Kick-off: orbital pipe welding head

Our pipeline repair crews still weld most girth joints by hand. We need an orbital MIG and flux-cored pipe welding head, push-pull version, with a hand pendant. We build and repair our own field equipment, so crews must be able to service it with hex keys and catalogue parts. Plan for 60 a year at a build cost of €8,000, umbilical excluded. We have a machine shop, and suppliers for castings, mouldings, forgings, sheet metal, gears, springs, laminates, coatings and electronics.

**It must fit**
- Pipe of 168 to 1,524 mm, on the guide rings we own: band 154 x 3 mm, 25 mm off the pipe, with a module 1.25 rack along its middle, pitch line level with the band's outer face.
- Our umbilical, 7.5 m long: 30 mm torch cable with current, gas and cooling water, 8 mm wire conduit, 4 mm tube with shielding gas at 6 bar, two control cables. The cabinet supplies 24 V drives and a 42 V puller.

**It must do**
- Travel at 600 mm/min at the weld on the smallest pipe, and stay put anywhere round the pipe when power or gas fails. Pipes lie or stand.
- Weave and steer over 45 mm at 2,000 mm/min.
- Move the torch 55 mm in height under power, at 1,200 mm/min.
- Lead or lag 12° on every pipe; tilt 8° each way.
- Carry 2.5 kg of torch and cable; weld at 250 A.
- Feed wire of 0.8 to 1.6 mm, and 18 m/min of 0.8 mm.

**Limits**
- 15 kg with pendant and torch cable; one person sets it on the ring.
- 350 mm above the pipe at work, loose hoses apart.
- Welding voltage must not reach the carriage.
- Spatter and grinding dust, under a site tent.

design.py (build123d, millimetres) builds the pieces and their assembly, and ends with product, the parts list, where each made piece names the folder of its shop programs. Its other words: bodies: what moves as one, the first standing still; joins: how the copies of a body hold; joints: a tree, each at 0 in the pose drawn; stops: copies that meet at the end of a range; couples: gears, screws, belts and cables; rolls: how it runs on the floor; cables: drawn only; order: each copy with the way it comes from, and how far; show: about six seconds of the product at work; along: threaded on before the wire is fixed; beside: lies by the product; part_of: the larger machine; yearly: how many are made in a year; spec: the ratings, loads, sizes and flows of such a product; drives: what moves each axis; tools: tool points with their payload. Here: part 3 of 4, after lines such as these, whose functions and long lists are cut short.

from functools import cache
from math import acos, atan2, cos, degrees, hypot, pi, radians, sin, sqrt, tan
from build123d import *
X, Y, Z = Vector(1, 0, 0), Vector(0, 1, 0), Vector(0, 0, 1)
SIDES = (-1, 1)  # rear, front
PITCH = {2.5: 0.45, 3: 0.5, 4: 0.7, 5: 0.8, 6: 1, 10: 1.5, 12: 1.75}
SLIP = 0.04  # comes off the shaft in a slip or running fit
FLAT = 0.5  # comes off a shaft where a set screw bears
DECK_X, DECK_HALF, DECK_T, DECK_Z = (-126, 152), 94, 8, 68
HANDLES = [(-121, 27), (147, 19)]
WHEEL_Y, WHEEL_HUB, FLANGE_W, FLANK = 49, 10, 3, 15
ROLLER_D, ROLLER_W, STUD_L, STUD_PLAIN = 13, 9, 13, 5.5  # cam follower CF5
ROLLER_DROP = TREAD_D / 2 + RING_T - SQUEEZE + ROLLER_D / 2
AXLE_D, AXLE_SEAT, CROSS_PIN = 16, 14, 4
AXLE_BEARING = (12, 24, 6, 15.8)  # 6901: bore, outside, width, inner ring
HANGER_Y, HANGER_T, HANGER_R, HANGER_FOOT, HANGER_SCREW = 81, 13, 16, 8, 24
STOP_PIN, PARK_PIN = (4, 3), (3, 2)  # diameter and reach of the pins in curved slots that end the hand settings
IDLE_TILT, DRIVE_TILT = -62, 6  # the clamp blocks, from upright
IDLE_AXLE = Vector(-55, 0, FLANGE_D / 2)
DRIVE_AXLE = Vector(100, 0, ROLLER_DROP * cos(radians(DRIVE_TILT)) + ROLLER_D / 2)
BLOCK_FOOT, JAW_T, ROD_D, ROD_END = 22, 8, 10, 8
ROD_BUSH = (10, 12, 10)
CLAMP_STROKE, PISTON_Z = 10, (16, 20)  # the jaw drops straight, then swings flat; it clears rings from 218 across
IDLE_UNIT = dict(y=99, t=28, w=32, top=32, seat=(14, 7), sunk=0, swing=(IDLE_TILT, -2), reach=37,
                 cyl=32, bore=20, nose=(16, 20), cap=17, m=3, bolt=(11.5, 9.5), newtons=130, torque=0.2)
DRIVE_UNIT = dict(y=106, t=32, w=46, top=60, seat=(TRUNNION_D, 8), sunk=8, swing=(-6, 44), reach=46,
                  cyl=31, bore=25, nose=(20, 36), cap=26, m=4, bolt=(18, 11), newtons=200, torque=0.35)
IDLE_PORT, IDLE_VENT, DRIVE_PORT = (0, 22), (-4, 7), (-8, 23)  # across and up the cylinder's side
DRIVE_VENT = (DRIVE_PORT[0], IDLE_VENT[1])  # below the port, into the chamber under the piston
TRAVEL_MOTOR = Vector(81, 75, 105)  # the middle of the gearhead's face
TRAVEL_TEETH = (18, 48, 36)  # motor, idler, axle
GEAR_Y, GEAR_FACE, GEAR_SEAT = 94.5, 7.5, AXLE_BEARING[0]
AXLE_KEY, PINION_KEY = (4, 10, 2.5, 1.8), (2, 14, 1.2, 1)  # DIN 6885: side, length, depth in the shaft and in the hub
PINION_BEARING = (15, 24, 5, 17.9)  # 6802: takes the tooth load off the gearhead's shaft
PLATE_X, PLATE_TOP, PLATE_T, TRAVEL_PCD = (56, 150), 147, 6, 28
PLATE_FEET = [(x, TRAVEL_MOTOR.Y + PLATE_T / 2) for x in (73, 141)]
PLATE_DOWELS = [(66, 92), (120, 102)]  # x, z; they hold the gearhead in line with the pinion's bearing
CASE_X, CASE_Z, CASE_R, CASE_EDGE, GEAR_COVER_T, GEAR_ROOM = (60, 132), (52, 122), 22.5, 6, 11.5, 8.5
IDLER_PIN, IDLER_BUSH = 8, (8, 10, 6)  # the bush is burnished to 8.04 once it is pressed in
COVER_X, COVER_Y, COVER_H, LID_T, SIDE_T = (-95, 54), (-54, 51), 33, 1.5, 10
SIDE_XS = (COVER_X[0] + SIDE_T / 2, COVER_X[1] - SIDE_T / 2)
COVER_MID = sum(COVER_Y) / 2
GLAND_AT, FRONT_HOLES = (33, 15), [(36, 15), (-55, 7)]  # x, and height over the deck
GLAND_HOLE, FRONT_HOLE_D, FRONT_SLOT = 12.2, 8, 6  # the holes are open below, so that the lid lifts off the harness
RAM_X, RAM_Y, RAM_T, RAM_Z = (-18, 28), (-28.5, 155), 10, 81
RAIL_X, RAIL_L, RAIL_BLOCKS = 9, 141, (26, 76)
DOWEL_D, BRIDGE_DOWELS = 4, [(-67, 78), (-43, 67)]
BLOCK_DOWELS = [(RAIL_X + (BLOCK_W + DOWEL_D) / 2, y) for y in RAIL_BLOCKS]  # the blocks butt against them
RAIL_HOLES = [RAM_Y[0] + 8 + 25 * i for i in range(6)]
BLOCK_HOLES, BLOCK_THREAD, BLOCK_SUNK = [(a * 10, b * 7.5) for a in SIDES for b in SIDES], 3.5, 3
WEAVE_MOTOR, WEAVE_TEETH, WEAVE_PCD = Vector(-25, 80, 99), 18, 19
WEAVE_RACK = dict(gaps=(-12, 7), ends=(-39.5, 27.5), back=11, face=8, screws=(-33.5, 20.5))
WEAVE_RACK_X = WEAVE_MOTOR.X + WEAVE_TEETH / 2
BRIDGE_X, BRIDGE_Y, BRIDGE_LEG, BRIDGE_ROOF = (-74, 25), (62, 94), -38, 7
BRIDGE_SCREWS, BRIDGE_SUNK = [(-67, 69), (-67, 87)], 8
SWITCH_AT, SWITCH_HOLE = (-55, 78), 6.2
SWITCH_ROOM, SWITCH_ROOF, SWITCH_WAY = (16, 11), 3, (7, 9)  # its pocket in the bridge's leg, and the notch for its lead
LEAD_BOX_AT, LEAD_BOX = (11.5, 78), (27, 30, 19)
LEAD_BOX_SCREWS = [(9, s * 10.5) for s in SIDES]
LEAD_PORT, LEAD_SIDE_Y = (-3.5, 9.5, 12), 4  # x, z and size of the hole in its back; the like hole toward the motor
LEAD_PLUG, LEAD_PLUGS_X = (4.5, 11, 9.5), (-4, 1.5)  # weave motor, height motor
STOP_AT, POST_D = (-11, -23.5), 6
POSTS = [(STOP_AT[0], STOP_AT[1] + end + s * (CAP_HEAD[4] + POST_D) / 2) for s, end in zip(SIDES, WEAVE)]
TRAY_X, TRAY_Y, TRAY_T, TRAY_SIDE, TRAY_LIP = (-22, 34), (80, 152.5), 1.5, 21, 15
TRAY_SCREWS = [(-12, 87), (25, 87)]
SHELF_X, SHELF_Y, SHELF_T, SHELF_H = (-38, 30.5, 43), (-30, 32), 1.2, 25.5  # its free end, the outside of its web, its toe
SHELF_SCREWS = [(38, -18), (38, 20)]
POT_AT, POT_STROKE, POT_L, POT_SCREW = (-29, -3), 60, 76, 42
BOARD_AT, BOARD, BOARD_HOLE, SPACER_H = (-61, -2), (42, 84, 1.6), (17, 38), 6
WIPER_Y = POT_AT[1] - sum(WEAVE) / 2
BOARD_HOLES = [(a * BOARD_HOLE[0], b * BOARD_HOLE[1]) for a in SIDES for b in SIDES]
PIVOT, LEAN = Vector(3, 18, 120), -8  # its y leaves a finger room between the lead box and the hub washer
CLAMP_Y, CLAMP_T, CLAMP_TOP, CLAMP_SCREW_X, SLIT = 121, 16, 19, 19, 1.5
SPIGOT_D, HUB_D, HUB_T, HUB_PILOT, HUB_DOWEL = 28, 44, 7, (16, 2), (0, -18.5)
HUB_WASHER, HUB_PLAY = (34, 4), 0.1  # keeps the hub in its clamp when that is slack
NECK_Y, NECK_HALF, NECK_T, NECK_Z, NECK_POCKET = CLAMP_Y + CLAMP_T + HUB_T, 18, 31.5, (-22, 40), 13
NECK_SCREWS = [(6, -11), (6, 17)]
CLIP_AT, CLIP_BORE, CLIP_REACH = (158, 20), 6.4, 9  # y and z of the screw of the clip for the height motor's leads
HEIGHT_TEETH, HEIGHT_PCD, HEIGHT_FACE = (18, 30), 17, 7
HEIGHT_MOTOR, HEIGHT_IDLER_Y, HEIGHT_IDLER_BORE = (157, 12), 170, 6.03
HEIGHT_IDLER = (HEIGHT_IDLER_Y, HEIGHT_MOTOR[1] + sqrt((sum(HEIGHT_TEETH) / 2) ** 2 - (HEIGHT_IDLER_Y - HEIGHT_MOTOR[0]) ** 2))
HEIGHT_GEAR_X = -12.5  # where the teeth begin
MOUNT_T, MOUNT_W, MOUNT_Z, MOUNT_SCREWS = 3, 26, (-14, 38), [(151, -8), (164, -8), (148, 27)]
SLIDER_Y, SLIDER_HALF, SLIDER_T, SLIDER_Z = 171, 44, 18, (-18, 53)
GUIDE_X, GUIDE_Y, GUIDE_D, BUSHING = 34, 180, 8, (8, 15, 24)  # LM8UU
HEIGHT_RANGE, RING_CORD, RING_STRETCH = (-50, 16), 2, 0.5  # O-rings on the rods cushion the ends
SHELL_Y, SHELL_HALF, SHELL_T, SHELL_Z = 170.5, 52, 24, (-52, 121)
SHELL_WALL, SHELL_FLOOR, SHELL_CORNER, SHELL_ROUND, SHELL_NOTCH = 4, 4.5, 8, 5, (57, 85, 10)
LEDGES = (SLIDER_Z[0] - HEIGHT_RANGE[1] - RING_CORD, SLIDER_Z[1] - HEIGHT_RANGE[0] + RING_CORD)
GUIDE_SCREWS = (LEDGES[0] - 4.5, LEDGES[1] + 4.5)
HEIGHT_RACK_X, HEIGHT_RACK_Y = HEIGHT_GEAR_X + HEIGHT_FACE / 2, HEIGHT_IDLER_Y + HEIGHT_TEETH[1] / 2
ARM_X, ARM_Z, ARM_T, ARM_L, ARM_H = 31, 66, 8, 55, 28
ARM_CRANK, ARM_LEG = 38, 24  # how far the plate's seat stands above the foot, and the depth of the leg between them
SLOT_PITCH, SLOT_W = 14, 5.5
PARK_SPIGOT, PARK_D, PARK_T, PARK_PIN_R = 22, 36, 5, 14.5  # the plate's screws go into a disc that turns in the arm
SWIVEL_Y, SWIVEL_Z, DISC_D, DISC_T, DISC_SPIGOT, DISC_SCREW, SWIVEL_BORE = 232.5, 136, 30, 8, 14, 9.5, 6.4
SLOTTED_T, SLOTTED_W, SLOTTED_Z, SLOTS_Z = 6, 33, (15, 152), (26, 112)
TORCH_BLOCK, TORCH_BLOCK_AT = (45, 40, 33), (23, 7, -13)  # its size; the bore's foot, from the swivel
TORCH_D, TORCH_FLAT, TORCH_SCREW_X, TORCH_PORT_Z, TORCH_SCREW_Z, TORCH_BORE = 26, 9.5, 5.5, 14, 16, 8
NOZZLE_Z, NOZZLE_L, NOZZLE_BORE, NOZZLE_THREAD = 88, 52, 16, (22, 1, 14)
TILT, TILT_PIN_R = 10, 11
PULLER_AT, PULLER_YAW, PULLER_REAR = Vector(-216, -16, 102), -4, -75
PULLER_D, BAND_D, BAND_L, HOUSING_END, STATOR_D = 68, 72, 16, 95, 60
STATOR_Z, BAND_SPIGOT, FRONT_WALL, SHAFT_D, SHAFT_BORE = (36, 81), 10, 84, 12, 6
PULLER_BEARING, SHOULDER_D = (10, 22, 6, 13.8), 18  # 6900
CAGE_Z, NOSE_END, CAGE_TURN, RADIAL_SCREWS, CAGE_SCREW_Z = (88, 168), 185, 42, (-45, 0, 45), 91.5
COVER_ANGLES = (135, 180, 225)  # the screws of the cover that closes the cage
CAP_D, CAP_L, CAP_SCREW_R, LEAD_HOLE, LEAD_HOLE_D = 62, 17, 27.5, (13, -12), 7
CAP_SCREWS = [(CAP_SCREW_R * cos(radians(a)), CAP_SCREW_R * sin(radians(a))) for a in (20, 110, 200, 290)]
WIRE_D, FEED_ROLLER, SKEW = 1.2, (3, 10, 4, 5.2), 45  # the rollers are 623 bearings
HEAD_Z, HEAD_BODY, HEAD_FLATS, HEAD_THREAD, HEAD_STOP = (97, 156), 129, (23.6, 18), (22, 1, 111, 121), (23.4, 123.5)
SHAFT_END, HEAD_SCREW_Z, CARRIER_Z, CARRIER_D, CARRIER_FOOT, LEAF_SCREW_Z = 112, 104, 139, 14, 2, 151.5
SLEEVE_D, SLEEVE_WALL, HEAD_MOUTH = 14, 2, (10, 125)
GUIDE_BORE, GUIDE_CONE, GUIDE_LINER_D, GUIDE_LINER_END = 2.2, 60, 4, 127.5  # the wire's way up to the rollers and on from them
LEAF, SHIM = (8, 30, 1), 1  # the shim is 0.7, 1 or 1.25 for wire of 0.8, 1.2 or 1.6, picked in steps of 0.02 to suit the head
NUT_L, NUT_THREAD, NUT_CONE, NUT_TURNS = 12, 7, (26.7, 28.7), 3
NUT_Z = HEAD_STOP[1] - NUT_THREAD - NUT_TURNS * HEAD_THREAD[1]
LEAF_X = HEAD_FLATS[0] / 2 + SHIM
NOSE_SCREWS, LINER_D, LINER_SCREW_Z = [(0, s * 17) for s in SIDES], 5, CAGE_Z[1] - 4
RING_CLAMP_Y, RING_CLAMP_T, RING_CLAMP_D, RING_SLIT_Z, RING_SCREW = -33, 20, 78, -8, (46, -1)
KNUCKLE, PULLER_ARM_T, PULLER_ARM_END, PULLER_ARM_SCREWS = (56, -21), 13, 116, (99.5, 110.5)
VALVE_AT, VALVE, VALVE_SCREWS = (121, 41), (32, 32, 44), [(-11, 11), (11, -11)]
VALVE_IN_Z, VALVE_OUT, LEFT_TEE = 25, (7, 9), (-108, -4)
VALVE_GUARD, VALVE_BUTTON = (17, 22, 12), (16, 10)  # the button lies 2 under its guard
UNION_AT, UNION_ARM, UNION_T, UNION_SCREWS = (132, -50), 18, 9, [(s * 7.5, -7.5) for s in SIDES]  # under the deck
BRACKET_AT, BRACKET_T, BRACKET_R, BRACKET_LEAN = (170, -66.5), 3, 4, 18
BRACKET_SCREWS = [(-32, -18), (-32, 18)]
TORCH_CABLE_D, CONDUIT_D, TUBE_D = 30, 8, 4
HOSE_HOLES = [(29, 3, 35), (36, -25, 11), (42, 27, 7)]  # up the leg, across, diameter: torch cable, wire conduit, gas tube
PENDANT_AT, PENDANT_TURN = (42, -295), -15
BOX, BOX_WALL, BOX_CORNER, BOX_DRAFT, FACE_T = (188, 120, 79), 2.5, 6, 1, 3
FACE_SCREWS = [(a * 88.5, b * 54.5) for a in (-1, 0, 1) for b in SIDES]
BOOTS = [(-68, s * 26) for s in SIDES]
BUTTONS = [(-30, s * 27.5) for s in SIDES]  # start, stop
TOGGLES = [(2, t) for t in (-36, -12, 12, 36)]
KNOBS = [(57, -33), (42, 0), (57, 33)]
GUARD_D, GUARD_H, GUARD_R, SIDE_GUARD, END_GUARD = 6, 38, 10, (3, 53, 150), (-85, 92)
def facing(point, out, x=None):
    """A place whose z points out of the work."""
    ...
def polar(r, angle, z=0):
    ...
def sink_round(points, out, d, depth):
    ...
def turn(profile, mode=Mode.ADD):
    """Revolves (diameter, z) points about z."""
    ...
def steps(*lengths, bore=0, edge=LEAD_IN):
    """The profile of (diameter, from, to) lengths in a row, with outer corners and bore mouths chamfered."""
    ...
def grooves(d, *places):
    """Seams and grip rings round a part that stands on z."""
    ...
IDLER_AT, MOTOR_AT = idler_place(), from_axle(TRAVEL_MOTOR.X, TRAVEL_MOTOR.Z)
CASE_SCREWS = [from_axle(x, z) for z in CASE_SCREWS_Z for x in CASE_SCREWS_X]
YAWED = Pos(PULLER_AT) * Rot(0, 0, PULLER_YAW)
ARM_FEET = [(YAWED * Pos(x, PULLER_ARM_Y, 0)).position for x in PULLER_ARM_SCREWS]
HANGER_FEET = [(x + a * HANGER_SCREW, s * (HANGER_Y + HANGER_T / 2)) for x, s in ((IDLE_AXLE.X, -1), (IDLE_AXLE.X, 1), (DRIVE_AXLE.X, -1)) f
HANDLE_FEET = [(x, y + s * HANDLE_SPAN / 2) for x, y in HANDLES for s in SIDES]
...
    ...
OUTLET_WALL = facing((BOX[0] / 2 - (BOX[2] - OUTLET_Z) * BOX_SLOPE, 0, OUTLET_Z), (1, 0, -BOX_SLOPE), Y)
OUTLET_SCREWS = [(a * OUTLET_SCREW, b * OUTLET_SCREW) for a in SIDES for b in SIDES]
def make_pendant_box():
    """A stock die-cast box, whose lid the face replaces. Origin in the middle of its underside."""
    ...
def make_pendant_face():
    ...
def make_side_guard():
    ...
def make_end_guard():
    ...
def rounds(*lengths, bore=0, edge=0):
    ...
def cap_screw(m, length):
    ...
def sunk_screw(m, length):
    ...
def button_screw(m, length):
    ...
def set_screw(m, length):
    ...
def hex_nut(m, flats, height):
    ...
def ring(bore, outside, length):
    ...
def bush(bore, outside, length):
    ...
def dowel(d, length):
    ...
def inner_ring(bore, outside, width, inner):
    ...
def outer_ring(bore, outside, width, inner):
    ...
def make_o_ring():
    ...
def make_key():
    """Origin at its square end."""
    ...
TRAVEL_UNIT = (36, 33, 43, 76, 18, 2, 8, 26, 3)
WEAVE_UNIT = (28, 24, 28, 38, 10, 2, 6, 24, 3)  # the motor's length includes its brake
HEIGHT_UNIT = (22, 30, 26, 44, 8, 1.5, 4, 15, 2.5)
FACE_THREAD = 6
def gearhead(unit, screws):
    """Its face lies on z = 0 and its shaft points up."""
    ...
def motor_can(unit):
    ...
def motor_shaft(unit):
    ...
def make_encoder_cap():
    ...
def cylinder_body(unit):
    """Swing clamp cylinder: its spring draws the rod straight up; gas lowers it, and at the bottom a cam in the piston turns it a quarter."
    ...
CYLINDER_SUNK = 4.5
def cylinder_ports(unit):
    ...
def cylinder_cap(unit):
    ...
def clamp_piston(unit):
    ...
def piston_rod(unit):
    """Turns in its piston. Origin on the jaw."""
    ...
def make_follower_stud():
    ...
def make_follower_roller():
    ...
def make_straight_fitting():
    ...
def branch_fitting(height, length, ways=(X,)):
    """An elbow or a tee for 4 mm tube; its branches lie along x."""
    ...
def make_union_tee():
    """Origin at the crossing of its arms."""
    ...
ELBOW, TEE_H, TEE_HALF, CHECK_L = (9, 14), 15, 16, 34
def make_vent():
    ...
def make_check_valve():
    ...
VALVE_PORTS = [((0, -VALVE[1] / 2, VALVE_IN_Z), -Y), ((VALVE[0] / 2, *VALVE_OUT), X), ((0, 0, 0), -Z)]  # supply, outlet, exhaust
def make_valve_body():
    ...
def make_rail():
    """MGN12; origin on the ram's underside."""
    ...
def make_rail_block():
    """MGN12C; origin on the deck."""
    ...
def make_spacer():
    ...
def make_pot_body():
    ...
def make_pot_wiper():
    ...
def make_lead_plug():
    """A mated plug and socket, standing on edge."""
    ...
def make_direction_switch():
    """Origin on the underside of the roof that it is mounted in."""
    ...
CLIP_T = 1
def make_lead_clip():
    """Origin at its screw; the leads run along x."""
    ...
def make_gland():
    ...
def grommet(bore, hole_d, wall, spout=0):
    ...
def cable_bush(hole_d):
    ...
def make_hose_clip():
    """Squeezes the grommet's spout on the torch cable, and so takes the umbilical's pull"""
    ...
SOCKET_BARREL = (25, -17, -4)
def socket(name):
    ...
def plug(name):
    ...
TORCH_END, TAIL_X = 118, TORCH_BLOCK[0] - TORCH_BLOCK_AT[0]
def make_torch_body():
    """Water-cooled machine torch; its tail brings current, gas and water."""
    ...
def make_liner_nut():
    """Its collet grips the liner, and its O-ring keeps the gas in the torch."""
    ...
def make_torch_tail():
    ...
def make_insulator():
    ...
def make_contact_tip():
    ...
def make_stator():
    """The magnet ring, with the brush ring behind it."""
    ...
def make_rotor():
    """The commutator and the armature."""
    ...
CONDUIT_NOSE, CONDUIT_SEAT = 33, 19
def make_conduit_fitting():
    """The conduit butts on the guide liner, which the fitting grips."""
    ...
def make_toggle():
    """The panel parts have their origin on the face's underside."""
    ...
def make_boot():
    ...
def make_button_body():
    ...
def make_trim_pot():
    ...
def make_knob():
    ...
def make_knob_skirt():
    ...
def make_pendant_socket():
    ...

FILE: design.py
@cache
def make_pendant_plug():
    with BuildPart() as part:
        turn(steps((50, 7, 27), (44, 27, 30), (48, 30, 42), (43, 42, 52), (40, 52, 58), (34, 58, 108), (32, 108, 122), edge=0.8))
        grooves(50, 11, 15, 19)
        sink_round([(0, 0, 7)], -Z, 38, 15)
        sink_round([(0, 0, 122)], Z, 22, 60)
    return part.part


# ================================================================ places
def meshed(first, count, centre, other):
    """The place of a gear at centre whose teeth mesh with those of the gear at first."""
    local = (first.inverse() * Pos(centre)).position
    angle = degrees(atan2(local.Y, local.X))
    return first * Pos(local.X, local.Y, 0) * Rot(0, 0, angle + 180 + 180 / other + angle * count / other)


def spots(frame, points, out):
    return [frame * facing(p, out) for p in points]


def point(frame, x=0, y=0, z=0):
    return (frame * Pos(x, y, z)).position


def way(frame, v=Z):
    return point(frame, *v) - frame.position


def outward(axle_at, side, tilt=0):
    """On an axle, with y pointing out to one side."""
    return Pos(axle_at) * Rot(0, tilt, 0) * Rot(0, 0, 90 - 90 * side)


def pinion_screw(place, sizes, length):
    _, _, bore, _, _, _, z = sizes
    return place * facing((FLAT - bore / 2 - length, 0, -z), -X)


DECK = Pos(0, 0, DECK_Z)
UNDER = Pos(0, 0, DECK_Z - DECK_T)
IDLE, DRIVE = facing(IDLE_AXLE, Y, X), facing(DRIVE_AXLE, Y, X)
AXLE_ENDS = [a * Rot(90 - 90 * s, 0, 0) for a in (IDLE, DRIVE) for s in SIDES]
CASE = Pos(DRIVE_AXLE + Y * HANGER_Y)
AXLE_GEAR = DRIVE * Pos(0, 0, GEAR_Y)
IDLER_CENTRE = DRIVE_AXLE + Vector(IDLER_AT[0], 0, IDLER_AT[1])
TRAVEL_IDLER = meshed(AXLE_GEAR, TRAVEL_TEETH[2], IDLER_CENTRE, TRAVEL_TEETH[1])
TRAVEL_GEAR = meshed(TRAVEL_IDLER, TRAVEL_TEETH[1], TRAVEL_MOTOR, TRAVEL_TEETH[0])
TRAVEL_FACE = facing(TRAVEL_MOTOR, Y, X)
PINION_SEAT = TRAVEL_FACE * Pos(0, 0, PLATE_T + HANGER_T - PINION_BEARING[2])

# the four ring clamps: idle rear, idle front, drive rear, drive front
UNITS = [(unit, axle_at, tilt, s) for unit, axle_at, tilt in ((IDLE_UNIT, IDLE_AXLE, IDLE_TILT), (DRIVE_UNIT, DRIVE_AXLE, DRIVE_TILT)) for s in SIDES]
BLOCKS = [outward(a, s, t) * Pos(0, u["y"], 0) for u, a, t, s in UNITS]
CYLINDERS = [Pos(a) * Rot(0, t, 0) * Pos(0, s * (u["y"] + u["t"] / 2), u["top"]) for u, a, t, s in UNITS]
JAWS = [b * Pos(0, u[0]["t"] / 2, -ROLLER_DROP) for b, u in zip(BLOCKS, UNITS)]
FOLLOWERS = [j * facing((0, -u[0]["reach"], 0), -Y) for j, u in zip(JAWS, UNITS)]
IDLE_PORTS = [c * facing((-IDLE_UNIT["w"] / 2, *IDLE_PORT), -X, Z) for c in CYLINDERS[:2]]
DRIVE_PORTS = [c * facing((DRIVE_UNIT["w"] / 2, *DRIVE_PORT), X) for c in CYLINDERS[2:]]
DRIVE_VENTS = [c * facing((DRIVE_UNIT["w"] / 2, *DRIVE_VENT), X) for c in CYLINDERS[2:]]
BLOCK_BOLTS = [outward(a, s) * facing(p, Y) for u, a, _, s in UNITS for p in block_screws(u, s, u["y"] + u["t"])]

VALVE_FOOT = DECK * Pos(*VALVE_AT)
VALVE_INLET = VALVE_FOOT * facing(*VALVE_PORTS[0])
TEES = [VALVE_FOOT * facing(*VALVE_PORTS[1], Y), DECK * facing((*LEFT_TEE, 0), Z, Y)]
UNION, DECK_ELBOW = UNDER * Pos(*UNION_AT, -UNION_T / 2), UNDER * facing((*LEFT_TEE, 0), -Z, X)
BRACKET = DECK * Pos(*BRACKET_AT)
CONNECTORS = [BRACKET * facing(p, BRACKET_OUT, -BRACKET_UP) for p in on_leg(SOCKETS)]  # drives, slides
HOSE_WAYS = [BRACKET * facing(p, BRACKET_OUT, Y) for p in on_leg([h[:2] for h in HOSE_HOLES])]

RAM = Pos(0, 0, RAM_Z)
WEAVE_FACE = facing(WEAVE_MOTOR, -Z, X)
WEAVE_GEAR = Pos(WEAVE_MOTOR.X, WEAVE_MOTOR.Y, RAM_Z - 1) * Rot(180, 0, 0) * Rot(0, 0, 4 * 360 / WEAVE_TEETH)
LEADS = Pos(*LEAD_BOX_AT, WEAVE_MOTOR.Z)
LEAD_WAY = LEADS * facing((LEAD_PORT[0], -LEAD_BOX[1] / 2, LEAD_PORT[1]), -Y, X)
LEAD_SIDE_WAY = LEADS * facing((-LEAD_BOX[0] / 2, LEAD_SIDE_Y, LEAD_PORT[1]), -X)
LEAD_PLUGS = [LEADS * Pos(x, 0, 0) for x in LEAD_PLUGS_X]
SWITCH = DECK * Pos(*SWITCH_AT, BRIDGE_H - SWITCH_ROOF)
BOARD_PLACE = DECK * Pos(*BOARD_AT, SPACER_H)
GLAND = DECK * facing((GLAND_AT[0], COVER_Y[0], GLAND_AT[1]), -Y)
FRONT_WAYS = [DECK * facing((x, COVER_Y[1], z), Y, X) for x, z in FRONT_HOLES]

LEANED = Pos(PIVOT) * Rot(0, LEAN, 0)
HUB = LEANED * facing((0, CLAMP_Y, 0), Y, X)
HUB_END = HUB * facing((0, 0, -HUB_PLAY), -Z)
CLIP = LEANED * facing((NECK_HALF, *CLIP_AT), X, Y)
HEIGHT_FACE_AT = LEANED * facing((-NECK_HALF - MOUNT_T, *HEIGHT_MOTOR), X, Y)
HEIGHT_WHEEL = LEANED * facing((HEIGHT_GEAR_X, *HEIGHT_IDLER), X, Y)
HEIGHT_GEAR = meshed(HEIGHT_WHEEL, HEIGHT_TEETH[1], HEIGHT_FACE_AT.position, HEIGHT_TEETH[0])
GUIDES = [LEANED * Pos(s * GUIDE_X, GUIDE_Y, 0) for s in SIDES]
SWIVEL = LEANED * Pos(ARM_X + ARM_T, SWIVEL_Y, SWIVEL_Z)
DISCS, SWIVEL_BACK = SWIVEL * facing((SLOTTED_T, 0, 0), X, Y), SWIVEL * facing((0, 0, 0), -X)
TORCH = SWIVEL * Pos(SLOTTED_T + 2 * DISC_T, 0, 0) * Pos(TORCH_BLOCK_AT)
TAIL = TORCH * facing((0, 0, TORCH_PORT_Z), X)
PARK = LEANED * facing((ARM_X, SWIVEL_Y, ARM_Z + ARM_CRANK), X, Y)
PLATE_BOLTS = [PARK * Pos(s * SLOT_PITCH / 2, 0, ARM_T + SLOTTED_T) for s in SIDES]

PULLER = YAWED * Pos(0, PULLER_REAR, 0) * Rot(-90, 0, 0)
KNUCKLE_FACE = YAWED * facing((KNUCKLE[0], RING_CLAMP_Y - RING_CLAMP_T, KNUCKLE[1]), -Y)
CAGE = PULLER * Rot(0, 0, CAGE_TURN)
HEAD = PULLER * Rot(0, 0, -75)
HEAD_SIDES = [HEAD * Rot(0, 0, a) for a in (0, 180)]
CARRIERS = [h * facing((0, 0, CARRIER_Z), X, Z) * Rot(0, 0, -SKEW) for h in HEAD_SIDES]
FEED_ROLLERS = [c * facing((-FEED_ROLLER[2] / 2, 0, ROLLER_X), X) for c in CARRIERS]
LEAVES = [h * facing((LEAF_X, 0, LEAF_SCREW_Z), X, Y) for h in HEAD_SIDES]
CONDUIT = CAGE * facing((0, 0, -CAP_L), -Z)

PENDANT = Pos(*PENDANT_AT) * Rot(0, 0, PENDANT_TURN)
PANEL = PENDANT * Pos(0, 0, BOX[2])
OUTLET = PENDANT * OUTLET_WALL


def on_panel(points, z=0):
    return [PANEL * Pos(x, y, z) for x, y in points]


def at(places, shape):
    return [place * shape for place in places]


if __name__ == "__main__":
    assembly = Compound(children=[
        # carriage
        DECK * make_deck(),  # Deck-1
        *at([outward(IDLE_AXLE, s) * Pos(0, HANGER_Y, 0) for s in SIDES], make_idle_hanger()),  # Idle hanger
        outward(DRIVE_AXLE, -1) * Pos(0, HANGER_Y, 0) * make_drive_hanger(),  # Drive hanger-1
        *at(spots(UNDER, level(HANGER_FEET, -HANGER_FOOT), -Z), cap_screw(5, 16)),  # Hanger screw
        IDLE * make_idle_axle(),  # Idle axle-1
        DRIVE * make_drive_axle(),  # Drive axle-1
        *at([e * Pos(0, 0, WHEEL_Y) for e in AXLE_ENDS], make_wheel()),  # Wheel
        DRIVE * make_ring_pinion(),  # Ring pinion-1
        *at([e * facing((-12, 0, WHEEL_PIN_Y), X) for e in AXLE_ENDS] + [DRIVE * facing((-12, 0, RING_PIN_Y), X)], dowel(CROSS_PIN, 24)),  # Cross pin
        *at([e * Pos(0, 0, HANGER_Y) for e in AXLE_ENDS], inner_ring(*AXLE_BEARING)),  # Axle bearing inner
        *at([e * Pos(0, 0, HANGER_Y) for e in AXLE_ENDS], outer_ring(*AXLE_BEARING)),  # Axle bearing outer
        *at([DECK * Pos(*p) for p in HANDLES], make_handle()),  # Handle
        *at(spots(UNDER, level(HANDLE_FEET, 0), -Z), cap_screw(5, 16)),  # Handle screw
        # travel drive
        Pos(TRAVEL_MOTOR) * make_motor_plate(),  # Motor plate-1
        *at(spots(UNDER, level(PLATE_FEET, 0), -Z), cap_screw(3, 12)),  # Motor plate screw
        *at([facing((x, TRAVEL_MOTOR.Y, z), Y) for x, z in PLATE_DOWELS], dowel(DOWEL_D, 14)),  # Motor plate dowel
        TRAVEL_FACE * gearhead(TRAVEL_UNIT, TRAVEL_FACE_SCREWS),  # Travel gearhead-1
        TRAVEL_FACE * motor_can(TRAVEL_UNIT),  # Travel motor-1
        TRAVEL_GEAR * Pos(0, 0, TRAVEL_MOTOR.Y - GEAR_Y) * motor_shaft(TRAVEL_UNIT),  # Travel motor shaft-1
        *at([TRAVEL_FACE * Pos(p + Z * PLATE_T) for p in TRAVEL_FACE_SCREWS], sunk_screw(3, 10)),  # Travel motor screw
        TRAVEL_GEAR * make_travel_pinion(),  # Travel pinion-1
        PINION_SEAT * inner_ring(*PINION_BEARING),  # Pinion bearing inner-1
        PINION_SEAT * outer_ring(*PINION_BEARING),  # Pinion bearing outer-1
        CASE * make_gear_case(),  # Gear case-1
        facing(IDLER_CENTRE + Y * HANGER_Y, Y) * dowel(IDLER_PIN, 24),  # Travel idler pin-1
        TRAVEL_IDLER * make_travel_idler(),  # Travel idler-1
        TRAVEL_IDLER * Pos(0, 0, (GEAR_FACE - IDLER_BUSH[2]) / 2) * bush(IDLER_BUSH[0] + SLIP, *IDLER_BUSH[1:]),  # Travel idler bush-1
        AXLE_GEAR * make_axle_gear(),  # Axle gear-1

        DRIVE * Pos(GEAR_SEAT / 2 - AXLE_KEY[2], 0, AXLE_END) * make_key(),  # Axle key-1
        CASE * make_gear_cover(),  # Gear cover-1
        *at(spots(CASE, [(x, HANGER_T + GEAR_COVER_T - 4.5, z) for x, z in CASE_SCREWS[:2]], Y), cap_screw(4, 30)),  # Lower case screw
        *at(spots(CASE, [(x, HANGER_T + GEAR_COVER_T - 4.5, z) for x, z in CASE_SCREWS[2:]], Y), cap_screw(4, 25)),  # Upper case screw
        # ring clamps
        *at(BLOCKS[:2], make_idle_block()),  # Idle block
        *at(BLOCKS[2:], make_drive_block()),  # Drive block
        *at(BLOCK_BOLTS, ring(4.3, 9, 0.8)),  # Block washer
        *at([b * Pos(0, 0, 0.8) for b in BLOCK_BOLTS], cap_screw(4, 35)),  # Block screw
        *at([j * Pos(0, 0, ROLLER_DROP - BLOCK_FOOT) for j in JAWS], bush(*ROD_BUSH)),  # Rod bush
        *at(CYLINDERS[:2], cylinder_body(IDLE_UNIT)),  # Idle cylinder
        *at(CYLINDERS[:2], cylinder_cap(IDLE_UNIT)),  # Idle cylinder cap
        *at(CYLINDERS[:2], clamp_piston(IDLE_UNIT)),  # Idle piston
        *at(JAWS[:2], piston_rod(IDLE_UNIT)),  # Idle piston rod
        *at(CYLINDERS[2:], cylinder_body(DRIVE_UNIT)),  # Drive cylinder
        *at(CYLINDERS[2:], cylinder_cap(DRIVE_UNIT)),  # Drive cylinder cap
        *at(CYLINDERS[2:], clamp_piston(DRIVE_UNIT)),  # Drive piston
        *at(JAWS[2:], piston_rod(DRIVE_UNIT)),  # Drive piston rod
        *at([c * Pos(Vector(IDLE_UNIT["bolt"]) * s + Z * (IDLE_UNIT["cyl"] - CYLINDER_SUNK)) for c in CYLINDERS[:2] for s in SIDES], cap_screw(3, 35)),  # Idle cylinder screw
        *at([c * Pos(Vector(DRIVE_UNIT["bolt"]) * s + Z * (DRIVE_UNIT["cyl"] - CYLINDER_SUNK)) for c in CYLINDERS[2:] for s in SIDES], cap_screw(4, 35)),  # Drive cylinder screw
        *at(JAWS[:2], make_short_jaw()),  # Short jaw
        *at(JAWS[2:], make_jaw()),  # Jaw
        *at([j * facing((-6, 0, 0), X) for j in JAWS], dowel(3, 12)),  # Jaw pin
        *at(FOLLOWERS, make_follower_stud()),  # Roller stud
        *at(FOLLOWERS, make_follower_roller()),  # Clamp roller
        # gas
        *at([c * facing((IDLE_UNIT["w"] / 2, *IDLE_VENT), X) for c in CYLINDERS[:2]] + [VALVE_FOOT * facing(*VALVE_PORTS[2])] + DRIVE_VENTS, make_vent()),  # Vent
        *at(IDLE_PORTS + [DECK_ELBOW], branch_fitting(*ELBOW)),  # Elbow
        *at(DRIVE_PORTS, make_straight_fitting()),  # Straight fitting
        VALVE_FOOT * make_valve_body(),  # Valve-1
        VALVE_FOOT * Pos(0, -2, VALVE[2]) * ring(*VALVE_GUARD),  # Valve guard-1
        VALVE_FOOT * Pos(0, -2, VALVE[2]) * rounds((VALVE_BUTTON[0], 0, VALVE_BUTTON[1]), edge=1),  # Valve button-1
        *at(spots(UNDER, level(shifted(VALVE_AT, VALVE_SCREWS), 0), -Z), cap_screw(4, 16)),  # Valve screw
        VALVE_INLET * make_check_valve(),  # Check valve-1
        *at(TEES, branch_fitting(TEE_H, TEE_HALF, (-X, X))),  # Tee
        UNION * make_union_tee(),  # Union tee-1
        *at(spots(UNION, level(UNION_SCREWS, -UNION_T / 2), -Z), cap_screw(3, 16)),  # Union screw
        # connectors
        BRACKET * make_connector_bracket(),  # Connector bracket-1
        *at([BRACKET * Pos(x, y, BRACKET_T) for x, y in BRACKET_SCREWS], cap_screw(5, 10)),  # Bracket screw
        CONNECTORS[0] * socket("Drive socket"),  # Drive socket-1
        CONNECTORS[1] * socket("Slide socket"),  # Slide socket-1
        CONNECTORS[0] * plug("Drive plug"),  # Drive plug-1
        CONNECTORS[1] * plug("Slide plug"),  # Slide plug-1
        *at(spots(BRACKET, [p + BRACKET_OUT * 2.5 for p in on_leg(SOCKET_SCREWS)], BRACKET_OUT), cap_screw(3, 6)),  # Socket screw
        HOSE_WAYS[0] * grommet(TORCH_CABLE_D, HOSE_HOLES[0][2], BRACKET_T, 11),  # Hose grommet-1
        HOSE_WAYS[1] * grommet(CONDUIT_D, HOSE_HOLES[1][2], BRACKET_T),  # Conduit grommet-1
        HOSE_WAYS[2] * grommet(TUBE_D, HOSE_HOLES[2][2], BRACKET_T),  # Tube grommet-1
        HOSE_WAYS[0] * Pos(0, 0, -BRACKET_T - 11) * make_hose_clip(),  # Hose clip-1
        # weave slide
        RAM * make_ram(),  # Ram-1
        RAM * Pos(RAIL_X, 0, 0) * make_rail(),  # Rail-1
        *at([DECK * Pos(RAIL_X, y, 0) for y in RAIL_BLOCKS], make_rail_block()),  # Rail block
        *at(spots(RAM, [(RAIL_X, y, -3.5) for y in RAIL_HOLES], -Z), cap_screw(3, 8)),  # Rail screw
        *at(spots(UNDER, level(RAIL_FEET, BLOCK_SUNK), -Z), cap_screw(3, 8)),  # Rail block screw
        RAM * Pos(WEAVE_RACK_X, WEAVE_MOTOR.Y, -WEAVE_RACK["face"] / 2) * make_weave_rack(),  # Weave rack-1
        *at(spots(RAM, level(WEAVE_RACK_SCREWS, -WEAVE_RACK["face"]), -Z), cap_screw(3, 12)),  # Weave rack screw
        RAM * facing((*STOP_AT, 0), -Z) * cap_screw(4, 8),  # Stop screw-1
        *at([UNDER * Pos(*p) for p in POSTS], dowel(POST_D, 20)),  # Stop post
        *at([UNDER * Pos(*p) for p in BLOCK_DOWELS], dowel(DOWEL_D, 14)),  # Rail block dowel
        *at([UNDER * Pos(*p) for p in BRIDGE_DOWELS], dowel(DOWEL_D, 14)),  # Bridge dowel
        UNDER * make_spatter_tray(),  # Spatter tray-1
        *at(spots(UNDER, level(TRAY_SCREWS, -TRAY_T), -Z), cap_screw(3, 8)),  # Tray screw
        DECK * make_weave_bridge(),  # Weave bridge-1
        *at([DECK * Pos(x, y, BRIDGE_H - BRIDGE_SUNK) for x, y in BRIDGE_SCREWS], cap_screw(5, 30)),  # Bridge screw
        WEAVE_FACE * gearhead(WEAVE_UNIT, WEAVE_FACE_SCREWS),  # Weave gearhead-1
        WEAVE_FACE * motor_can(WEAVE_UNIT),  # Weave motor-1
        WEAVE_FACE * make_encoder_cap(),  # Weave encoder cap-1
        WEAVE_GEAR * Pos(0, 0, RAM_Z - 1 - WEAVE_MOTOR.Z) * motor_shaft(WEAVE_UNIT),  # Weave motor shaft-1
        *at([WEAVE_FACE * Pos(p + Z * BRIDGE_ROOF) for p in WEAVE_FACE_SCREWS], sunk_screw(3, 12)),  # Weave motor screw
        WEAVE_GEAR * make_weave_pinion(),  # Weave pinion-1
        pinion_screw(WEAVE_GEAR, WEAVE_PINION, 3) * set_screw(3, 3),  # Weave pinion screw-1
        SWITCH * make_direction_switch(),  # Direction switch-1
        SWITCH * Pos(0, 0, SWITCH_ROOF) * hex_nut(6, 8, 1.6),  # Direction switch nut-1
        *at(LEAD_PLUGS, make_lead_plug()),  # Lead plug
        LEADS * make_lead_box(),  # Lead box-1
        *at([LEAD_WAY, LEAD_SIDE_WAY], cable_bush(LEAD_PORT[2])),  # Lead bush
        *at([LEADS * Pos(x, y, LEAD_BOX[2] - 4) for x, y in LEAD_BOX_SCREWS], cap_screw(3, 20)),  # Lead box screw
        DECK * Pos(*POT_AT) * make_pot_body(),  # Weave potentiometer-1
        DECK * Pos(POT_AT[0], WIPER_Y) * make_pot_wiper(),  # Potentiometer wiper-1
        *at([DECK * Pos(x, y, 2) for x, y in POT_FEET], cap_screw(3, 8)),  # Potentiometer screw
        RAM * facing((RAM_X[0] - 2, WIPER_Y, RAM_T / 2), -X) * cap_screw(3, 8),  # Wiper screw-1
        BOARD_PLACE * make_terminal_board(),  # Terminal board-1
        *at([BOARD_PLACE * Pos(x, y, -SPACER_H) for x, y in BOARD_HOLES], make_spacer()),  # Spacer
        *at([BOARD_PLACE * Pos(x, y, BOARD[2]) for x, y in BOARD_HOLES], cap_screw(3, 6)),  # Board screw
        DECK * make_cable_shelf(),  # Cable shelf-1
        *at([DECK * Pos(x, y, SHELF_T) for x, y in SHELF_SCREWS], cap_screw(3, 8)),  # Shelf screw
        *at([DECK * Pos(x, COVER_MID, 0) for x in SIDE_XS], make_cover_side()),  # Cover side
        *at(spots(UNDER, level(SIDE_FEET, 0), -Z), cap_screw(4, 16)),  # Cover side screw
        DECK * make_cover_lid(),  # Cover lid-1
        *at([DECK * Pos(x, y, COVER_H) for x, y in LID_SCREWS], button_screw(3, 8)),  # Lid screw
        GLAND * make_gland(),  # Gland-1
        GLAND * Pos(0, 0, -LID_T - 4) * hex_nut(12, 15, 4),  # Gland nut-1
        *at(FRONT_WAYS, grommet(5.5, FRONT_HOLE_D, LID_T)),  # Lid grommet
        # lead and lag
        Pos(PIVOT + Y * CLAMP_Y) * make_ram_clamp(),  # Ram clamp-1
        *at(spots(RAM, level(CLAMP_SCREWS, 0), -Z), cap_screw(5, 20)),  # Ram clamp screw
        Pos(PIVOT + Vector(CLAMP_SCREW_X, CLAMP_Y + CLAMP_T / 2, CLAMP_TOP)) * cap_screw(5, 30),  # Lean screw-1
        HUB * make_lean_hub(),  # Lean hub-1
        HUB_END * make_hub_washer(),  # Hub washer-1
        HUB_END * Pos(0, 0, HUB_WASHER[1]) * sunk_screw(6, 40),  # Hub screw-1
        HUB * Pos(HUB_DOWEL[0], -HUB_DOWEL[1], CLAMP_T - STOP_PIN[1]) * dowel(STOP_PIN[0], 16),  # Hub dowel-1
        HUB * facing((0, -HUB_D / 2, CLAMP_T + HUB_T / 2), -Y) * cap_screw(3, 6),  # Pointer screw-1
        # height slide
        LEANED * Pos(0, NECK_Y, 0) * make_height_neck(),  # Height neck-1
        CLIP * make_lead_clip(),  # Lead clip-1
        CLIP * Pos(0, 0, 2 * CLIP_T) * cap_screw(3, 8),  # Lead clip screw-1
        HEIGHT_FACE_AT * make_motor_mount(),  # Motor mount-1
        *at(spots(LEANED, [(-NECK_HALF - MOUNT_T, y, z) for y, z in MOUNT_SCREWS], -X), cap_screw(3, 8)),  # Mount screw
        HEIGHT_FACE_AT * gearhead(HEIGHT_UNIT, HEIGHT_FACE_SCREWS),  # Height gearhead-1
        HEIGHT_FACE_AT * motor_can(HEIGHT_UNIT),  # Height motor-1
        HEIGHT_GEAR * Pos(0, 0, -NECK_HALF - MOUNT_T - HEIGHT_GEAR_X) * motor_shaft(HEIGHT_UNIT),  # Height motor shaft-1
        *at([HEIGHT_FACE_AT * Pos(p + Z * MOUNT_T) for p in HEIGHT_FACE_SCREWS], sunk_screw(2.5, 8)),  # Height motor screw
        HEIGHT_GEAR * make_height_pinion(),  # Height pinion-1
        pinion_screw(HEIGHT_GEAR, HEIGHT_PINION, 4) * set_screw(3, 4),  # Height pinion screw-1
        HEIGHT_WHEEL * make_height_idler(),  # Height idler-1
        HEIGHT_WHEEL * Pos(0, 0, -HEIGHT_PINION[4]) * dowel(6, 30),  # Height idler pin-1
        LEANED * Pos(0, SLIDER_Y, 0) * make_height_slider(),  # Height slider-1
        *at(spots(LEANED, [(x, SLIDER_Y + SLIDER_T - 5.5, z) for x, z in NECK_SCREWS], Y), cap_screw(5, 16)),  # Neck screw
        *at([g * Pos(0, 0, z) for g in GUIDES for z in (SLIDER_Z[0], SLIDER_Z[1] - BUSHING[2])], ring(BUSHING[0] + SLIP, *BUSHING[1:])),  # Ball bushing
        *at(GUIDES, make_guide_rod()),  # Guide rod
        *at([g * Pos(0, 0, z) for g in GUIDES for z in (LEDGES[0] + RING_CORD / 2, LEDGES[1] - RING_CORD / 2)], make_o_ring()),  # Stop ring
        *at([g * facing((0, -GUIDE_D / 2, z), -Y) for g in GUIDES for z in GUIDE_SCREWS], cap_screw(3, 12)),  # Guide rod screw
        LEANED * Pos(0, SHELL_Y, 0) * make_height_shell(),  # Height shell-1
        LEANED * facing((HEIGHT_RACK_X, HEIGHT_RACK_Y, HEIGHT_IDLER[1]), X, Y) * make_height_rack(),  # Height rack-1
        *at(spots(LEANED, [(x, SHELL_Y + SHELL_T, z) for x, z in HEIGHT_RACK_SCREWS], Y), sunk_screw(3, 10)),  # Height rack screw
        # torch
        LEANED * Pos(ARM_X, SHELL_Y + SHELL_T, ARM_Z) * make_torch_arm(),  # Torch arm-1
        *at(spots(LEANED, [(x, SHELL_Y + SHELL_T - SHELL_FLOOR, z) for x, z in ARM_SCREWS], -Y), sunk_screw(4, 12)),  # Torch arm screw
        SWIVEL * make_slotted_plate(),  # Slotted plate-1
        PARK * make_park_disc(),  # Park disc-1
        PARK * Pos(-PARK_PIN_R, 0, -PARK_PIN[1]) * dowel(PARK_PIN[0], 8),  # Park pin-1
        *at([b * Pos(0, 0, 1) for b in PLATE_BOLTS], cap_screw(5, 20)),  # Plate screw
        *at(PLATE_BOLTS, ring(5.3, 10, 1)),  # Plate washer
        DISCS * make_swivel_seat(),  # Swivel seat-1
        DISCS * Pos(0, 0, DISC_T) * make_swivel_disc(),  # Swivel disc-1
        *at(spots(DISCS, [(0, s * DISC_SCREW, DISC_T) for s in SIDES], -Z), sunk_screw(3, 14)),  # Disc screw
        DISCS * Pos(TILT_PIN_R, 0, DISC_T - STOP_PIN[1]) * dowel(STOP_PIN[0], 10),  # Tilt pin-1
        SWIVEL_BACK * ring(6.4, 18, 1.6),  # Swivel washer-1
        SWIVEL_BACK * Pos(0, 0, 1.6) * ring(6.4, 12, 0.5),  # Wave washer-1
        SWIVEL_BACK * Pos(0, 0, 2.1) * cap_screw(6, 25),  # Swivel screw-1
        TORCH * make_torch_block(),  # Torch block-1
        TORCH * make_torch_body(),  # Torch body-1
        *at(spots(TORCH, [(s * TORCH_SCREW_X, -TORCH_FLAT - 10, TORCH_SCREW_Z) for s in SIDES], -Y), set_screw(4, 10)),  # Torch screw
        TAIL * make_torch_tail(),  # Torch tail-1
        TORCH * facing((0, 0, 0), -Z) * make_liner_nut(),  # Liner nut-1
        TORCH * Pos(0, 0, NOZZLE_Z) * make_insulator(),  # Nozzle insulator-1
        TORCH * Pos(0, 0, TORCH_END) * make_contact_tip(),  # Contact tip-1
        TORCH * Pos(0, 0, NOZZLE_Z) * make_nozzle(),  # Nozzle-1
        # wire puller
        YAWED * Pos(0, RING_CLAMP_Y, 0) * make_puller_arm(),  # Puller arm-1
        *at(spots(UNDER, level(ARM_FEET, 0), -Z), cap_screw(5, 20)),  # Puller arm screw
        YAWED * Pos(0, RING_CLAMP_Y, 0) * make_puller_clamp(),  # Puller clamp-1
        KNUCKLE_FACE * ring(6.4, 12, 1.6),  # Knuckle washer-1
        KNUCKLE_FACE * Pos(0, 0, 1.6) * cap_screw(6, 35),  # Knuckle screw-1
        YAWED * Pos(RING_SCREW[0], RING_CLAMP_Y + RING_CLAMP_T / 2, RING_SCREW[1]) * cap_screw(4, 16),  # Puller clamp screw-1
        CAGE * make_puller_housing(),  # Puller housing-1
        CAGE * make_puller_shield(),  # Puller shield-1
        CAGE * make_puller_cap(),  # Puller cap-1
        CAGE * make_puller_cage(),  # Puller cage-1
        CAGE * make_puller_cover(),  # Puller cover-1
        CAGE * make_wire_outlet(),  # Wire outlet-1
        *at(spots(CAGE, level(NOSE_SCREWS, NOSE_END), Z), sunk_screw(3, 25)),  # Outlet screw
        CAGE * facing((-LINER_D / 2 - 10, 0, LINER_SCREW_Z), -X) * set_screw(4, 10),  # Liner screw-1
        *at([CAGE * facing(polar(PULLER_D / 2, a, BAND_SCREW_Z), polar(1, a)) for a in RADIAL_SCREWS], button_screw(3, 10)),  # Shield screw
        *at([CAGE * facing(polar(BAND_D / 2, a, CAGE_SCREW_Z), polar(1, a)) for a in RADIAL_SCREWS], button_screw(3, 8)),  # Cage screw
        *at([CAGE * facing(polar(BAND_D / 2, a, CAGE_SCREW_Z), polar(1, a)) for a in COVER_ANGLES], button_screw(3, 8)),  # Puller cover screw
        *at(spots(CAGE, level(CAP_SCREWS, -CAP_EAR), -Z), cap_screw(3, 10)),  # Puller cap screw
        CONDUIT * make_conduit_fitting(),  # Conduit fitting-1
        PULLER * rounds((GUIDE_LINER_D, -CAP_L - CONDUIT_SEAT, GUIDE_LINER_END), bore=GUIDE_LINER_D - 2),  # Guide liner-1
        CAGE * facing((*LEAD_HOLE, -CAP_L), -Z) * cable_bush(LEAD_HOLE_D),  # Puller lead bush-1
        CAGE * make_stator(),  # Puller stator-1
        HEAD * make_rotor(),  # Puller rotor-1
        HEAD * make_puller_shaft(),  # Puller shaft-1
        *at([PULLER * Pos(0, 0, z) for z in (BAND_L + BAND_SPIGOT - PULLER_BEARING[2], FRONT_WALL)], inner_ring(*PULLER_BEARING)),  # Puller bearing inner
        *at([PULLER * Pos(0, 0, z) for z in (BAND_L + BAND_SPIGOT - PULLER_BEARING[2], FRONT_WALL)], outer_ring(*PULLER_BEARING)),  # Puller bearing outer
        HEAD * make_head_sleeve(),  # Head sleeve-1
        HEAD * make_roller_head(),  # Roller head-1
        HEAD * make_exit_guide(),  # Exit guide-1
        HEAD * facing((SLEEVE_D / 2 - FLAT + 4, 0, HEAD_SCREW_Z), X) * set_screw(4, 4),  # Head screw-1
        HEAD * Pos(0, 0, NUT_Z) * make_pressure_nut(),  # Pressure nut-1
        *at(CARRIERS, make_roller_carrier()),  # Roller carrier
        *at(FEED_ROLLERS, inner_ring(*FEED_ROLLER)),  # Feed roller inner
        *at(FEED_ROLLERS, outer_ring(*FEED_ROLLER)),  # Feed roller
        *at([c * facing((-6, 0, ROLLER_X), X) for c in CARRIERS], dowel(3, 12)),  # Feed roller pin
        *at(LEAVES, make_pressure_finger()),  # Pressure finger
        *at([f * Pos(0, 0, -SHIM) for f in LEAVES], ring(3.2, 9, SHIM)),  # Finger washer
        *at([f * Pos(0, 0, LEAF[2]) for f in LEAVES], button_screw(3, 6)),  # Finger screw
        # pendant
        PENDANT * make_pendant_box(),  # Pendant box-1
        PANEL * make_pendant_face(),  # Pendant face-1
        *at(on_panel(FACE_SCREWS, FACE_T), sunk_screw(3, 10)),  # Face screw
        *at([PANEL * Pos(SIDE_GUARD[0], s * SIDE_GUARD[1], FACE_T) * Rot(0, 0, 90) for s in SIDES], make_side_guard()),  # Side guard
        PANEL * Pos(END_GUARD[0], 0, FACE_T) * make_end_guard(),  # End guard-1
        *at(spots(PANEL, level(GUARD_FEET, 0), -Z), cap_screw(3, 8)),  # Guard screw
        *at(on_panel(TOGGLES + BOOTS), make_toggle()),  # Toggle switch
        *at(on_panel(TOGGLES, FACE_T), hex_nut(12, 14, 3)),  # Toggle nut
        *at(on_panel(BOOTS, FACE_T), make_boot()),  # Switch boot
        *at(on_panel(BUTTONS), make_button_body()),  # Push button
        on_panel(BUTTONS, FACE_T + 5)[0] * rounds((24, 0, 4.5), edge=0.5),  # Start cap-1
        on_panel(BUTTONS, FACE_T + 5)[1] * rounds((24, 0, 4.5), edge=0.5),  # Stop cap-1
        *at(on_panel(BUTTONS, -5), hex_nut(22, 26, 5)),  # Button nut
        *at(on_panel(KNOBS), make_trim_pot()),  # Trim potentiometer
        *at(on_panel(KNOBS, FACE_T), hex_nut(10, 13, 2.5)),  # Potentiometer nut
        *at(on_panel(KNOBS), make_knob()),  # Knob
        *at(on_panel(KNOBS), make_knob_skirt()),  # Knob skirt
        *at(on_panel(KNOBS), rounds((16, 20, 20.6))),  # Knob inlay

        OUTLET * make_pendant_socket(),  # Pendant socket-1
        *at([OUTLET * Pos(x, y, 3) for x, y in OUTLET_SCREWS], cap_screw(3, 10)),  # Pendant socket screw
        *at(spots(OUTLET, level(OUTLET_SCREWS, -BOX_WALL), -Z), hex_nut(3, 5.5, 2.4)),  # Pendant socket nut
        OUTLET * make_pendant_plug(),  # Pendant plug-1
    ])


# ================================================================ the product
def made(name, material, finish, **more):
    return name, dict(folder=name.lower().replace(" ", "_"), material=material, finish=finish, **more)


def bought(name, what, finish=None, grams=None, **more):
    return name, dict(bought=what, **{k: v for k, v in dict(finish=finish, grams=grams).items() if v}, **more)


def male(d, z0, z1, pitch=None):
    return {"male": True, "d": d, "pitch": pitch or PITCH[d], "from": [0, 0, z0], "to": [0, 0, z1]}


def female(d, points, out, depth, pitch=None):
    return [{"male": False, "d": d, "pitch": pitch or PITCH[d], "from": Vector(p), "to": Vector(p) - out * depth} for p in points]


def bore_thread(d, z0, z1, pitch=None):
    return female(d, [(0, 0, z1)], Z, z1 - z0, pitch)


ALU, SHEET_ALU, GEAR_STEEL, STAINLESS = "aluminium 6061-T6", "aluminium 5052-H32", "alloy steel 42CrMo4", "stainless steel 303"
PLUM, BLACK, GREY, BROWN = "#2f2a3e anodised", "#17161b anodised", "#55534f anodised", "#5a4c44 anodised"
OLIVE, NICKEL, DARK_STEEL, BLACK_RUBBER = "#75655a paint", "nickel", "blackened steel", "black rubber"
M5_STUB = [male(5, 0, -3.5)]
TRAVEL_NAME = "DC servo motor 24 V 25 W with tachometer, spring brake and 231:1 gearhead, 4.5 N m, 6.8 for a short time"
WEAVE_NAME = "DC servo motor 24 V 8 W with encoder, spring brake and 128:1 gearhead, 0.9 N m, 1.3 for a short time"
HEIGHT_NAME = "DC servo motor 24 V 8 W with encoder and 231:1 gearhead, 1.2 N m"
PULLER_NAME = "frameless brushed DC motor 42 V 120 W, 0.13 N m at 8800 rpm, 60 x 55"
SMALL_CLAMP, LARGE_CLAMP = (f"pneumatic swing clamp cylinder, bore {unit['bore']}, spring clamped with {unit['newtons']} N, straight stroke {CLAMP_STROKE}, flat swing of 90 degrees" for unit in (IDLE_UNIT, DRIVE_UNIT))
RAIL_NAME, POT_NAME = f"linear guide MGN12, {RAIL_L} long, with two MGN12C blocks", f"linear potentiometer 5k, stroke {POT_STROKE}"
VALVE_NAME, KNOB_NAME, BUTTON_NAME = "push-button valve 3/2, M5, normally shut, spring return", "skirted push-on knob 25 for a knurled 6 shaft", "flush push button 22, 24 V 3 A"
INSERTS = {"Drive": "insert 16-8, 8 poles, 13 A, key N", "Slide": "insert 16-26, 26 poles, 7.5 A, key W"}  # neither plug goes on the other's socket

PIECES = dict([
    *(made(n, ALU, PLUM) for n in ("Deck", "Idle hanger", "Drive hanger", "Gear case", "Gear cover", "Cover side", "Weave bridge", "Lead box", "Ram clamp", "Height neck", "Height shell", "Puller clamp")),
    *(made(n, ALU, BLACK) for n in ("Idle block", "Ram", "Height slider", "Motor mount", "Torch arm", "Slotted plate", "Puller housing")),
    *(made(n, ALU, GREY) for n in ("Drive block", "Motor plate", "Puller cage", "Puller cover")),
    made("Puller shield", ALU, BROWN), made("Puller cap", ALU, BLACK),
    *(made(n, GEAR_STEEL, DARK_STEEL) for n in ("Idle axle", "Drive axle", "Wheel", "Ring pinion", "Axle gear", "Travel idler", "Travel pinion", "Weave pinion", "Height pinion", "Weave rack", "Height rack", "Jaw", "Short jaw", "Hub washer", "Park disc", "Puller shaft")),
    *(made(n, STAINLESS, "stainless steel") for n in ("Lean hub", "Swivel seat", "Swivel disc", "Exit guide")),
    *(made(n, "mild steel S235", "black paint") for n in ("Handle", "Side guard", "End guard")),
    made("Cover lid", SHEET_ALU, PLUM), made("Connector bracket", SHEET_ALU, BROWN), made("Pendant face", SHEET_ALU, "#1d1f2b anodised"),
    made("Spatter tray", SHEET_ALU, BLACK), made("Cable shelf", SHEET_ALU, BLACK), made("Head sleeve", "phenolic laminate", "#6e4238 plastic"),
    made("Height idler", "phosphor bronze", "bronze"), made("Guide rod", "hardened shaft steel", "steel"),
    made("Torch block", "phenolic laminate", "#6e4238 plastic"), made("Puller arm", "phenolic laminate", "#17161b plastic"), made("Wire outlet", "acetal (POM)", "black plastic"),
    made("Nozzle", "copper", "copper", threads=bore_thread(NOZZLE_THREAD[0], 0, NOZZLE_THREAD[2], NOZZLE_THREAD[1])),
    made("Roller head", "brass C360", "#7d5f3c brass", threads=[male(HEAD_THREAD[0], *HEAD_THREAD[2:], HEAD_THREAD[1])]),
    made("Pressure nut", "brass C360", "#7d5f3c brass", threads=bore_thread(HEAD_THREAD[0], 0, NUT_THREAD, HEAD_THREAD[1])),
    made("Roller carrier", ALU, "aluminium"), made("Pressure finger", "spring steel", DARK_STEEL),
    made("Terminal board", "FR4", "green plastic"),
    *(bought(n, what, DARK_STEEL) for what, names in {
        "ISO4762 M3x6": ("Socket screw", "Board screw", "Pointer screw"),
        "ISO4762 M3x8": ("Potentiometer screw", "Wiper screw", "Mount screw", "Guard screw", "Rail screw", "Rail block screw", "Tray screw", "Shelf screw", "Lead clip screw"),
        "ISO4762 M3x10": ("Puller cap screw", "Pendant socket screw"),
        "ISO4762 M3x12": ("Motor plate screw", "Weave rack screw", "Guide rod screw"), "ISO4762 M3x16": ("Union screw",),
        "ISO4762 M3x20": ("Lead box screw",), "ISO4762 M3x35": ("Idle cylinder screw",),
        "ISO4762 M4x8": ("Stop screw",), "ISO4762 M4x16": ("Valve screw", "Cover side screw", "Puller clamp screw"),
        "ISO4762 M4x25": ("Upper case screw",), "ISO4762 M4x30": ("Lower case screw",), "ISO4762 M4x35": ("Drive cylinder screw", "Block screw"),
        "ISO4762 M5x10": ("Bracket screw",), "ISO4762 M5x16": ("Hanger screw", "Handle screw", "Neck screw"),
        "ISO4762 M5x20": ("Ram clamp screw", "Puller arm screw", "Plate screw"), "ISO4762 M5x30": ("Lean screw", "Bridge screw"),
        "ISO4762 M6x25": ("Swivel screw",), "ISO4762 M6x35": ("Knuckle screw",),
        "ISO10642 M2.5x8": ("Height motor screw",), "ISO10642 M3x10": ("Travel motor screw", "Height rack screw"),
        "ISO10642 M3x12": ("Weave motor screw",), "ISO10642 M3x14": ("Disc screw",), "ISO10642 M3x25": ("Outlet screw",), "ISO10642 M4x12": ("Torch arm screw",), "ISO10642 M6x40": ("Hub screw",),
        "ISO7380 M3x6": ("Finger screw",), "ISO7380 M3x8": ("Lid screw", "Cage screw", "Puller cover screw"), "ISO7380 M3x10": ("Shield screw",),
        "ISO4026 M3x3": ("Weave pinion screw",), "ISO4026 M3x4": ("Height pinion screw",), "ISO4026 M4x4": ("Head screw",), "ISO4026 M4x10": ("Liner screw",),
    }.items() for n in names),
    bought("Face screw", "ISO10642 M3x10", "stainless steel"), bought("Torch screw", "ISO4026 M4x10", "stainless steel"),
    bought("Plate washer", "ISO7089 M5"), bought("Knuckle washer", "ISO7089 M6", DARK_STEEL), bought("Block washer", "ISO7089 M4", DARK_STEEL), bought("Pendant socket nut", "ISO4032 M3"), bought("Wave washer", "DIN137 M6"),
    bought("Finger washer", "ground shim washer 3.2 x 9 x 1, within 0.01", "steel", material="steel"), bought("Swivel washer", "large washer ISO 7093, 6.4 x 18 x 1.6", DARK_STEEL, material="steel"),
    bought("Cross pin", "ISO2338 4x24"), bought("Travel idler pin", "ISO2338 8x24"), bought("Height idler pin", "ISO2338 6x30"),
    *(bought(n, "ISO2338 3x12") for n in ("Jaw pin", "Feed roller pin")), bought("Stop post", "ISO2338 6x20"), bought("Park pin", "ISO2338 3x8"),
    *(bought(n, "ISO2338 4x14") for n in ("Motor plate dowel", "Rail block dowel", "Bridge dowel")),
    *(bought(n, f"hardened dowel pin ISO 8734, {s}", "steel", material="bearing steel 100Cr6") for n, s in (("Tilt pin", "4 x 10"), ("Hub dowel", "4 x 16"))),
    *(bought(n, "BEARING 6802") for n in ("Pinion bearing inner", "Pinion bearing outer")),
    *(bought(n, "BEARING 6901") for n in ("Axle bearing inner", "Axle bearing outer")),
    *(bought(n, "BEARING 6900") for n in ("Puller bearing inner", "Puller bearing outer")),
    *(bought(n, "BEARING 623") for n in ("Feed roller inner", "Feed roller")),
    bought("Stop ring", "ORING 7.5x2"), bought("Gland", "GLAND M12", "black plastic"),
    bought("Gland nut", "gland lock nut M12 x 1.5", NICKEL, 3, material="brass", threads=bore_thread(12, 0, 4, 1.5)),
    bought("Axle key", "parallel key DIN 6885 AB 4 x 4 x 10", "steel", material="steel"),
    bought("Travel idler bush", "wrapped plain bearing 8 x 10 x 6, PTFE lined", "bronze", material="bronze"),
    bought("Rod bush", "wrapped plain bearing 10 x 12 x 10, PTFE lined", "bronze", material="bronze"),
    bought("Ball bushing", "linear ball bushing LM8UU", "steel", 13, material="steel"),
    bought("Travel gearhead", TRAVEL_NAME, "#a58468 paint", 210, material="steel", threads=female(3, TRAVEL_FACE_SCREWS, Z, FACE_THREAD)),
    bought("Travel motor", TRAVEL_NAME, "#4c5560 plastic", 420, material="steel"), bought("Travel motor shaft", TRAVEL_NAME, "steel", 15, material="steel"),
    bought("Weave gearhead", WEAVE_NAME, "#4a3b2e paint", 85, material="steel", threads=female(3, WEAVE_FACE_SCREWS, Z, FACE_THREAD)),
    bought("Weave motor", WEAVE_NAME, "#4a3b2e paint", 125, material="steel"), bought("Weave encoder cap", WEAVE_NAME, "#c2a880 brass", 14, material="brass"),
    bought("Weave motor shaft", WEAVE_NAME, "steel", 8, material="steel"),
    bought("Height gearhead", HEIGHT_NAME, "#b3a88c brass", 65, material="steel", threads=female(2.5, HEIGHT_FACE_SCREWS, Z, FACE_THREAD)),
    bought("Height motor", HEIGHT_NAME, "#2b2b2b plastic", 85, material="steel"), bought("Height motor shaft", HEIGHT_NAME, "steel", 3, material="steel"),
    bought("Puller stator", PULLER_NAME, "steel", 350, material="steel"), bought("Puller rotor", PULLER_NAME, "steel", 360, material="steel"),
    *(part for kind, unit, what, grams in (("Idle", IDLE_UNIT, SMALL_CLAMP, 75), ("Drive", DRIVE_UNIT, LARGE_CLAMP, 120)) for part in (
        bought(f"{kind} cylinder", what, "#d2d3d0 anodised", grams, material="aluminium",
               threads=[t for x, (y, z) in cylinder_ports(unit) for t in female(5, [(x * unit["w"] / 2, y, z)], X * x, 5)]),
        bought(f"{kind} cylinder cap", what, "#1a9bd0 anodised", 4, material="aluminium"),
        bought(f"{kind} piston", what, "aluminium", material="aluminium"), bought(f"{kind} piston rod", what, "chrome", material="steel"))),
    bought("Roller stud", "cam follower CF5", "steel", 5, material="steel", threads=[male(5, -STUD_PLAIN, -STUD_L)]), bought("Clamp roller", "cam follower CF5", "steel", 6, material="steel"),
    bought("Vent", "sintered vent M5", "bronze", 3, material="sintered bronze", threads=M5_STUB),
    *(bought(n, f"push-in {n.lower()} M5 for 4 mm tube", "#8b867c nickel", g, material="brass", threads=M5_STUB) for n, g in (("Elbow", 7), ("Tee", 12), ("Straight fitting", 6))),
    bought("Union tee", "push-in union tee for 4 mm tube, with two fixing holes", "grey plastic", 6, material="plastic"),
    bought("Check valve", "check valve M5 for 4 mm tube", "brass", 16, material="brass", threads=M5_STUB),
    bought("Valve", VALVE_NAME, BLACK, 110, material="aluminium", threads=female(4, level(VALVE_SCREWS, 0), -Z, 10) + [t for p, out in VALVE_PORTS for t in female(5, [p], out, 5)]),
    bought("Valve guard", VALVE_NAME, "#7a1f2b anodised", 3, material="aluminium"), bought("Valve button", VALVE_NAME, "aluminium", 6, material="aluminium"),
    *(bought(f"{kind} socket", f"circular socket, threaded, MIL-DTL-26482 {insert}", OLIVE, 65, material="aluminium",
             threads=[male(*SOCKET_BARREL, 1.27)]) for kind, insert in INSERTS.items()),
    *(bought(f"{kind} plug", f"circular plug with coupling ring, MIL-DTL-26482 {insert}", OLIVE, 60, material="aluminium",
             threads=bore_thread(*SOCKET_BARREL, 1.27)) for kind, insert in INSERTS.items()),
    bought("Hose grommet", "split rubber grommet 30 x 35 with spout", BLACK_RUBBER, material="rubber"),
    *(bought(f"{n} grommet", f"rubber grommet {size}", BLACK_RUBBER, material="rubber") for n, size in (("Lid", "5.5 x 8"), ("Conduit", "8 x 11"), ("Tube", "4 x 7"))),
    bought("Hose clip", "worm drive hose clip 25 to 40, 9 wide", "stainless steel", 14, material="stainless steel"),
    bought("Lead bush", "nylon cable bush 10 x 12", "black plastic", 1, material="PA6"), bought("Puller lead bush", "nylon cable bush 5 x 7", "black plastic", material="PA6"),
    bought("Lead clip", "nylon P-clip 6.4", "#8a7a68 plastic", material="PA6"),
    bought("Lead plug", "keyed in-line plug and socket, 8 ways at 1 pitch, 1 A, on an adhesive pad", "white plastic", 1, material="PA6"),
    bought("Direction switch", "miniature toggle switch, on-on, 6 mm bush, 28 V 2 A", NICKEL, 5, material="brass", threads=[male(6, 0, 8, 0.75)]),
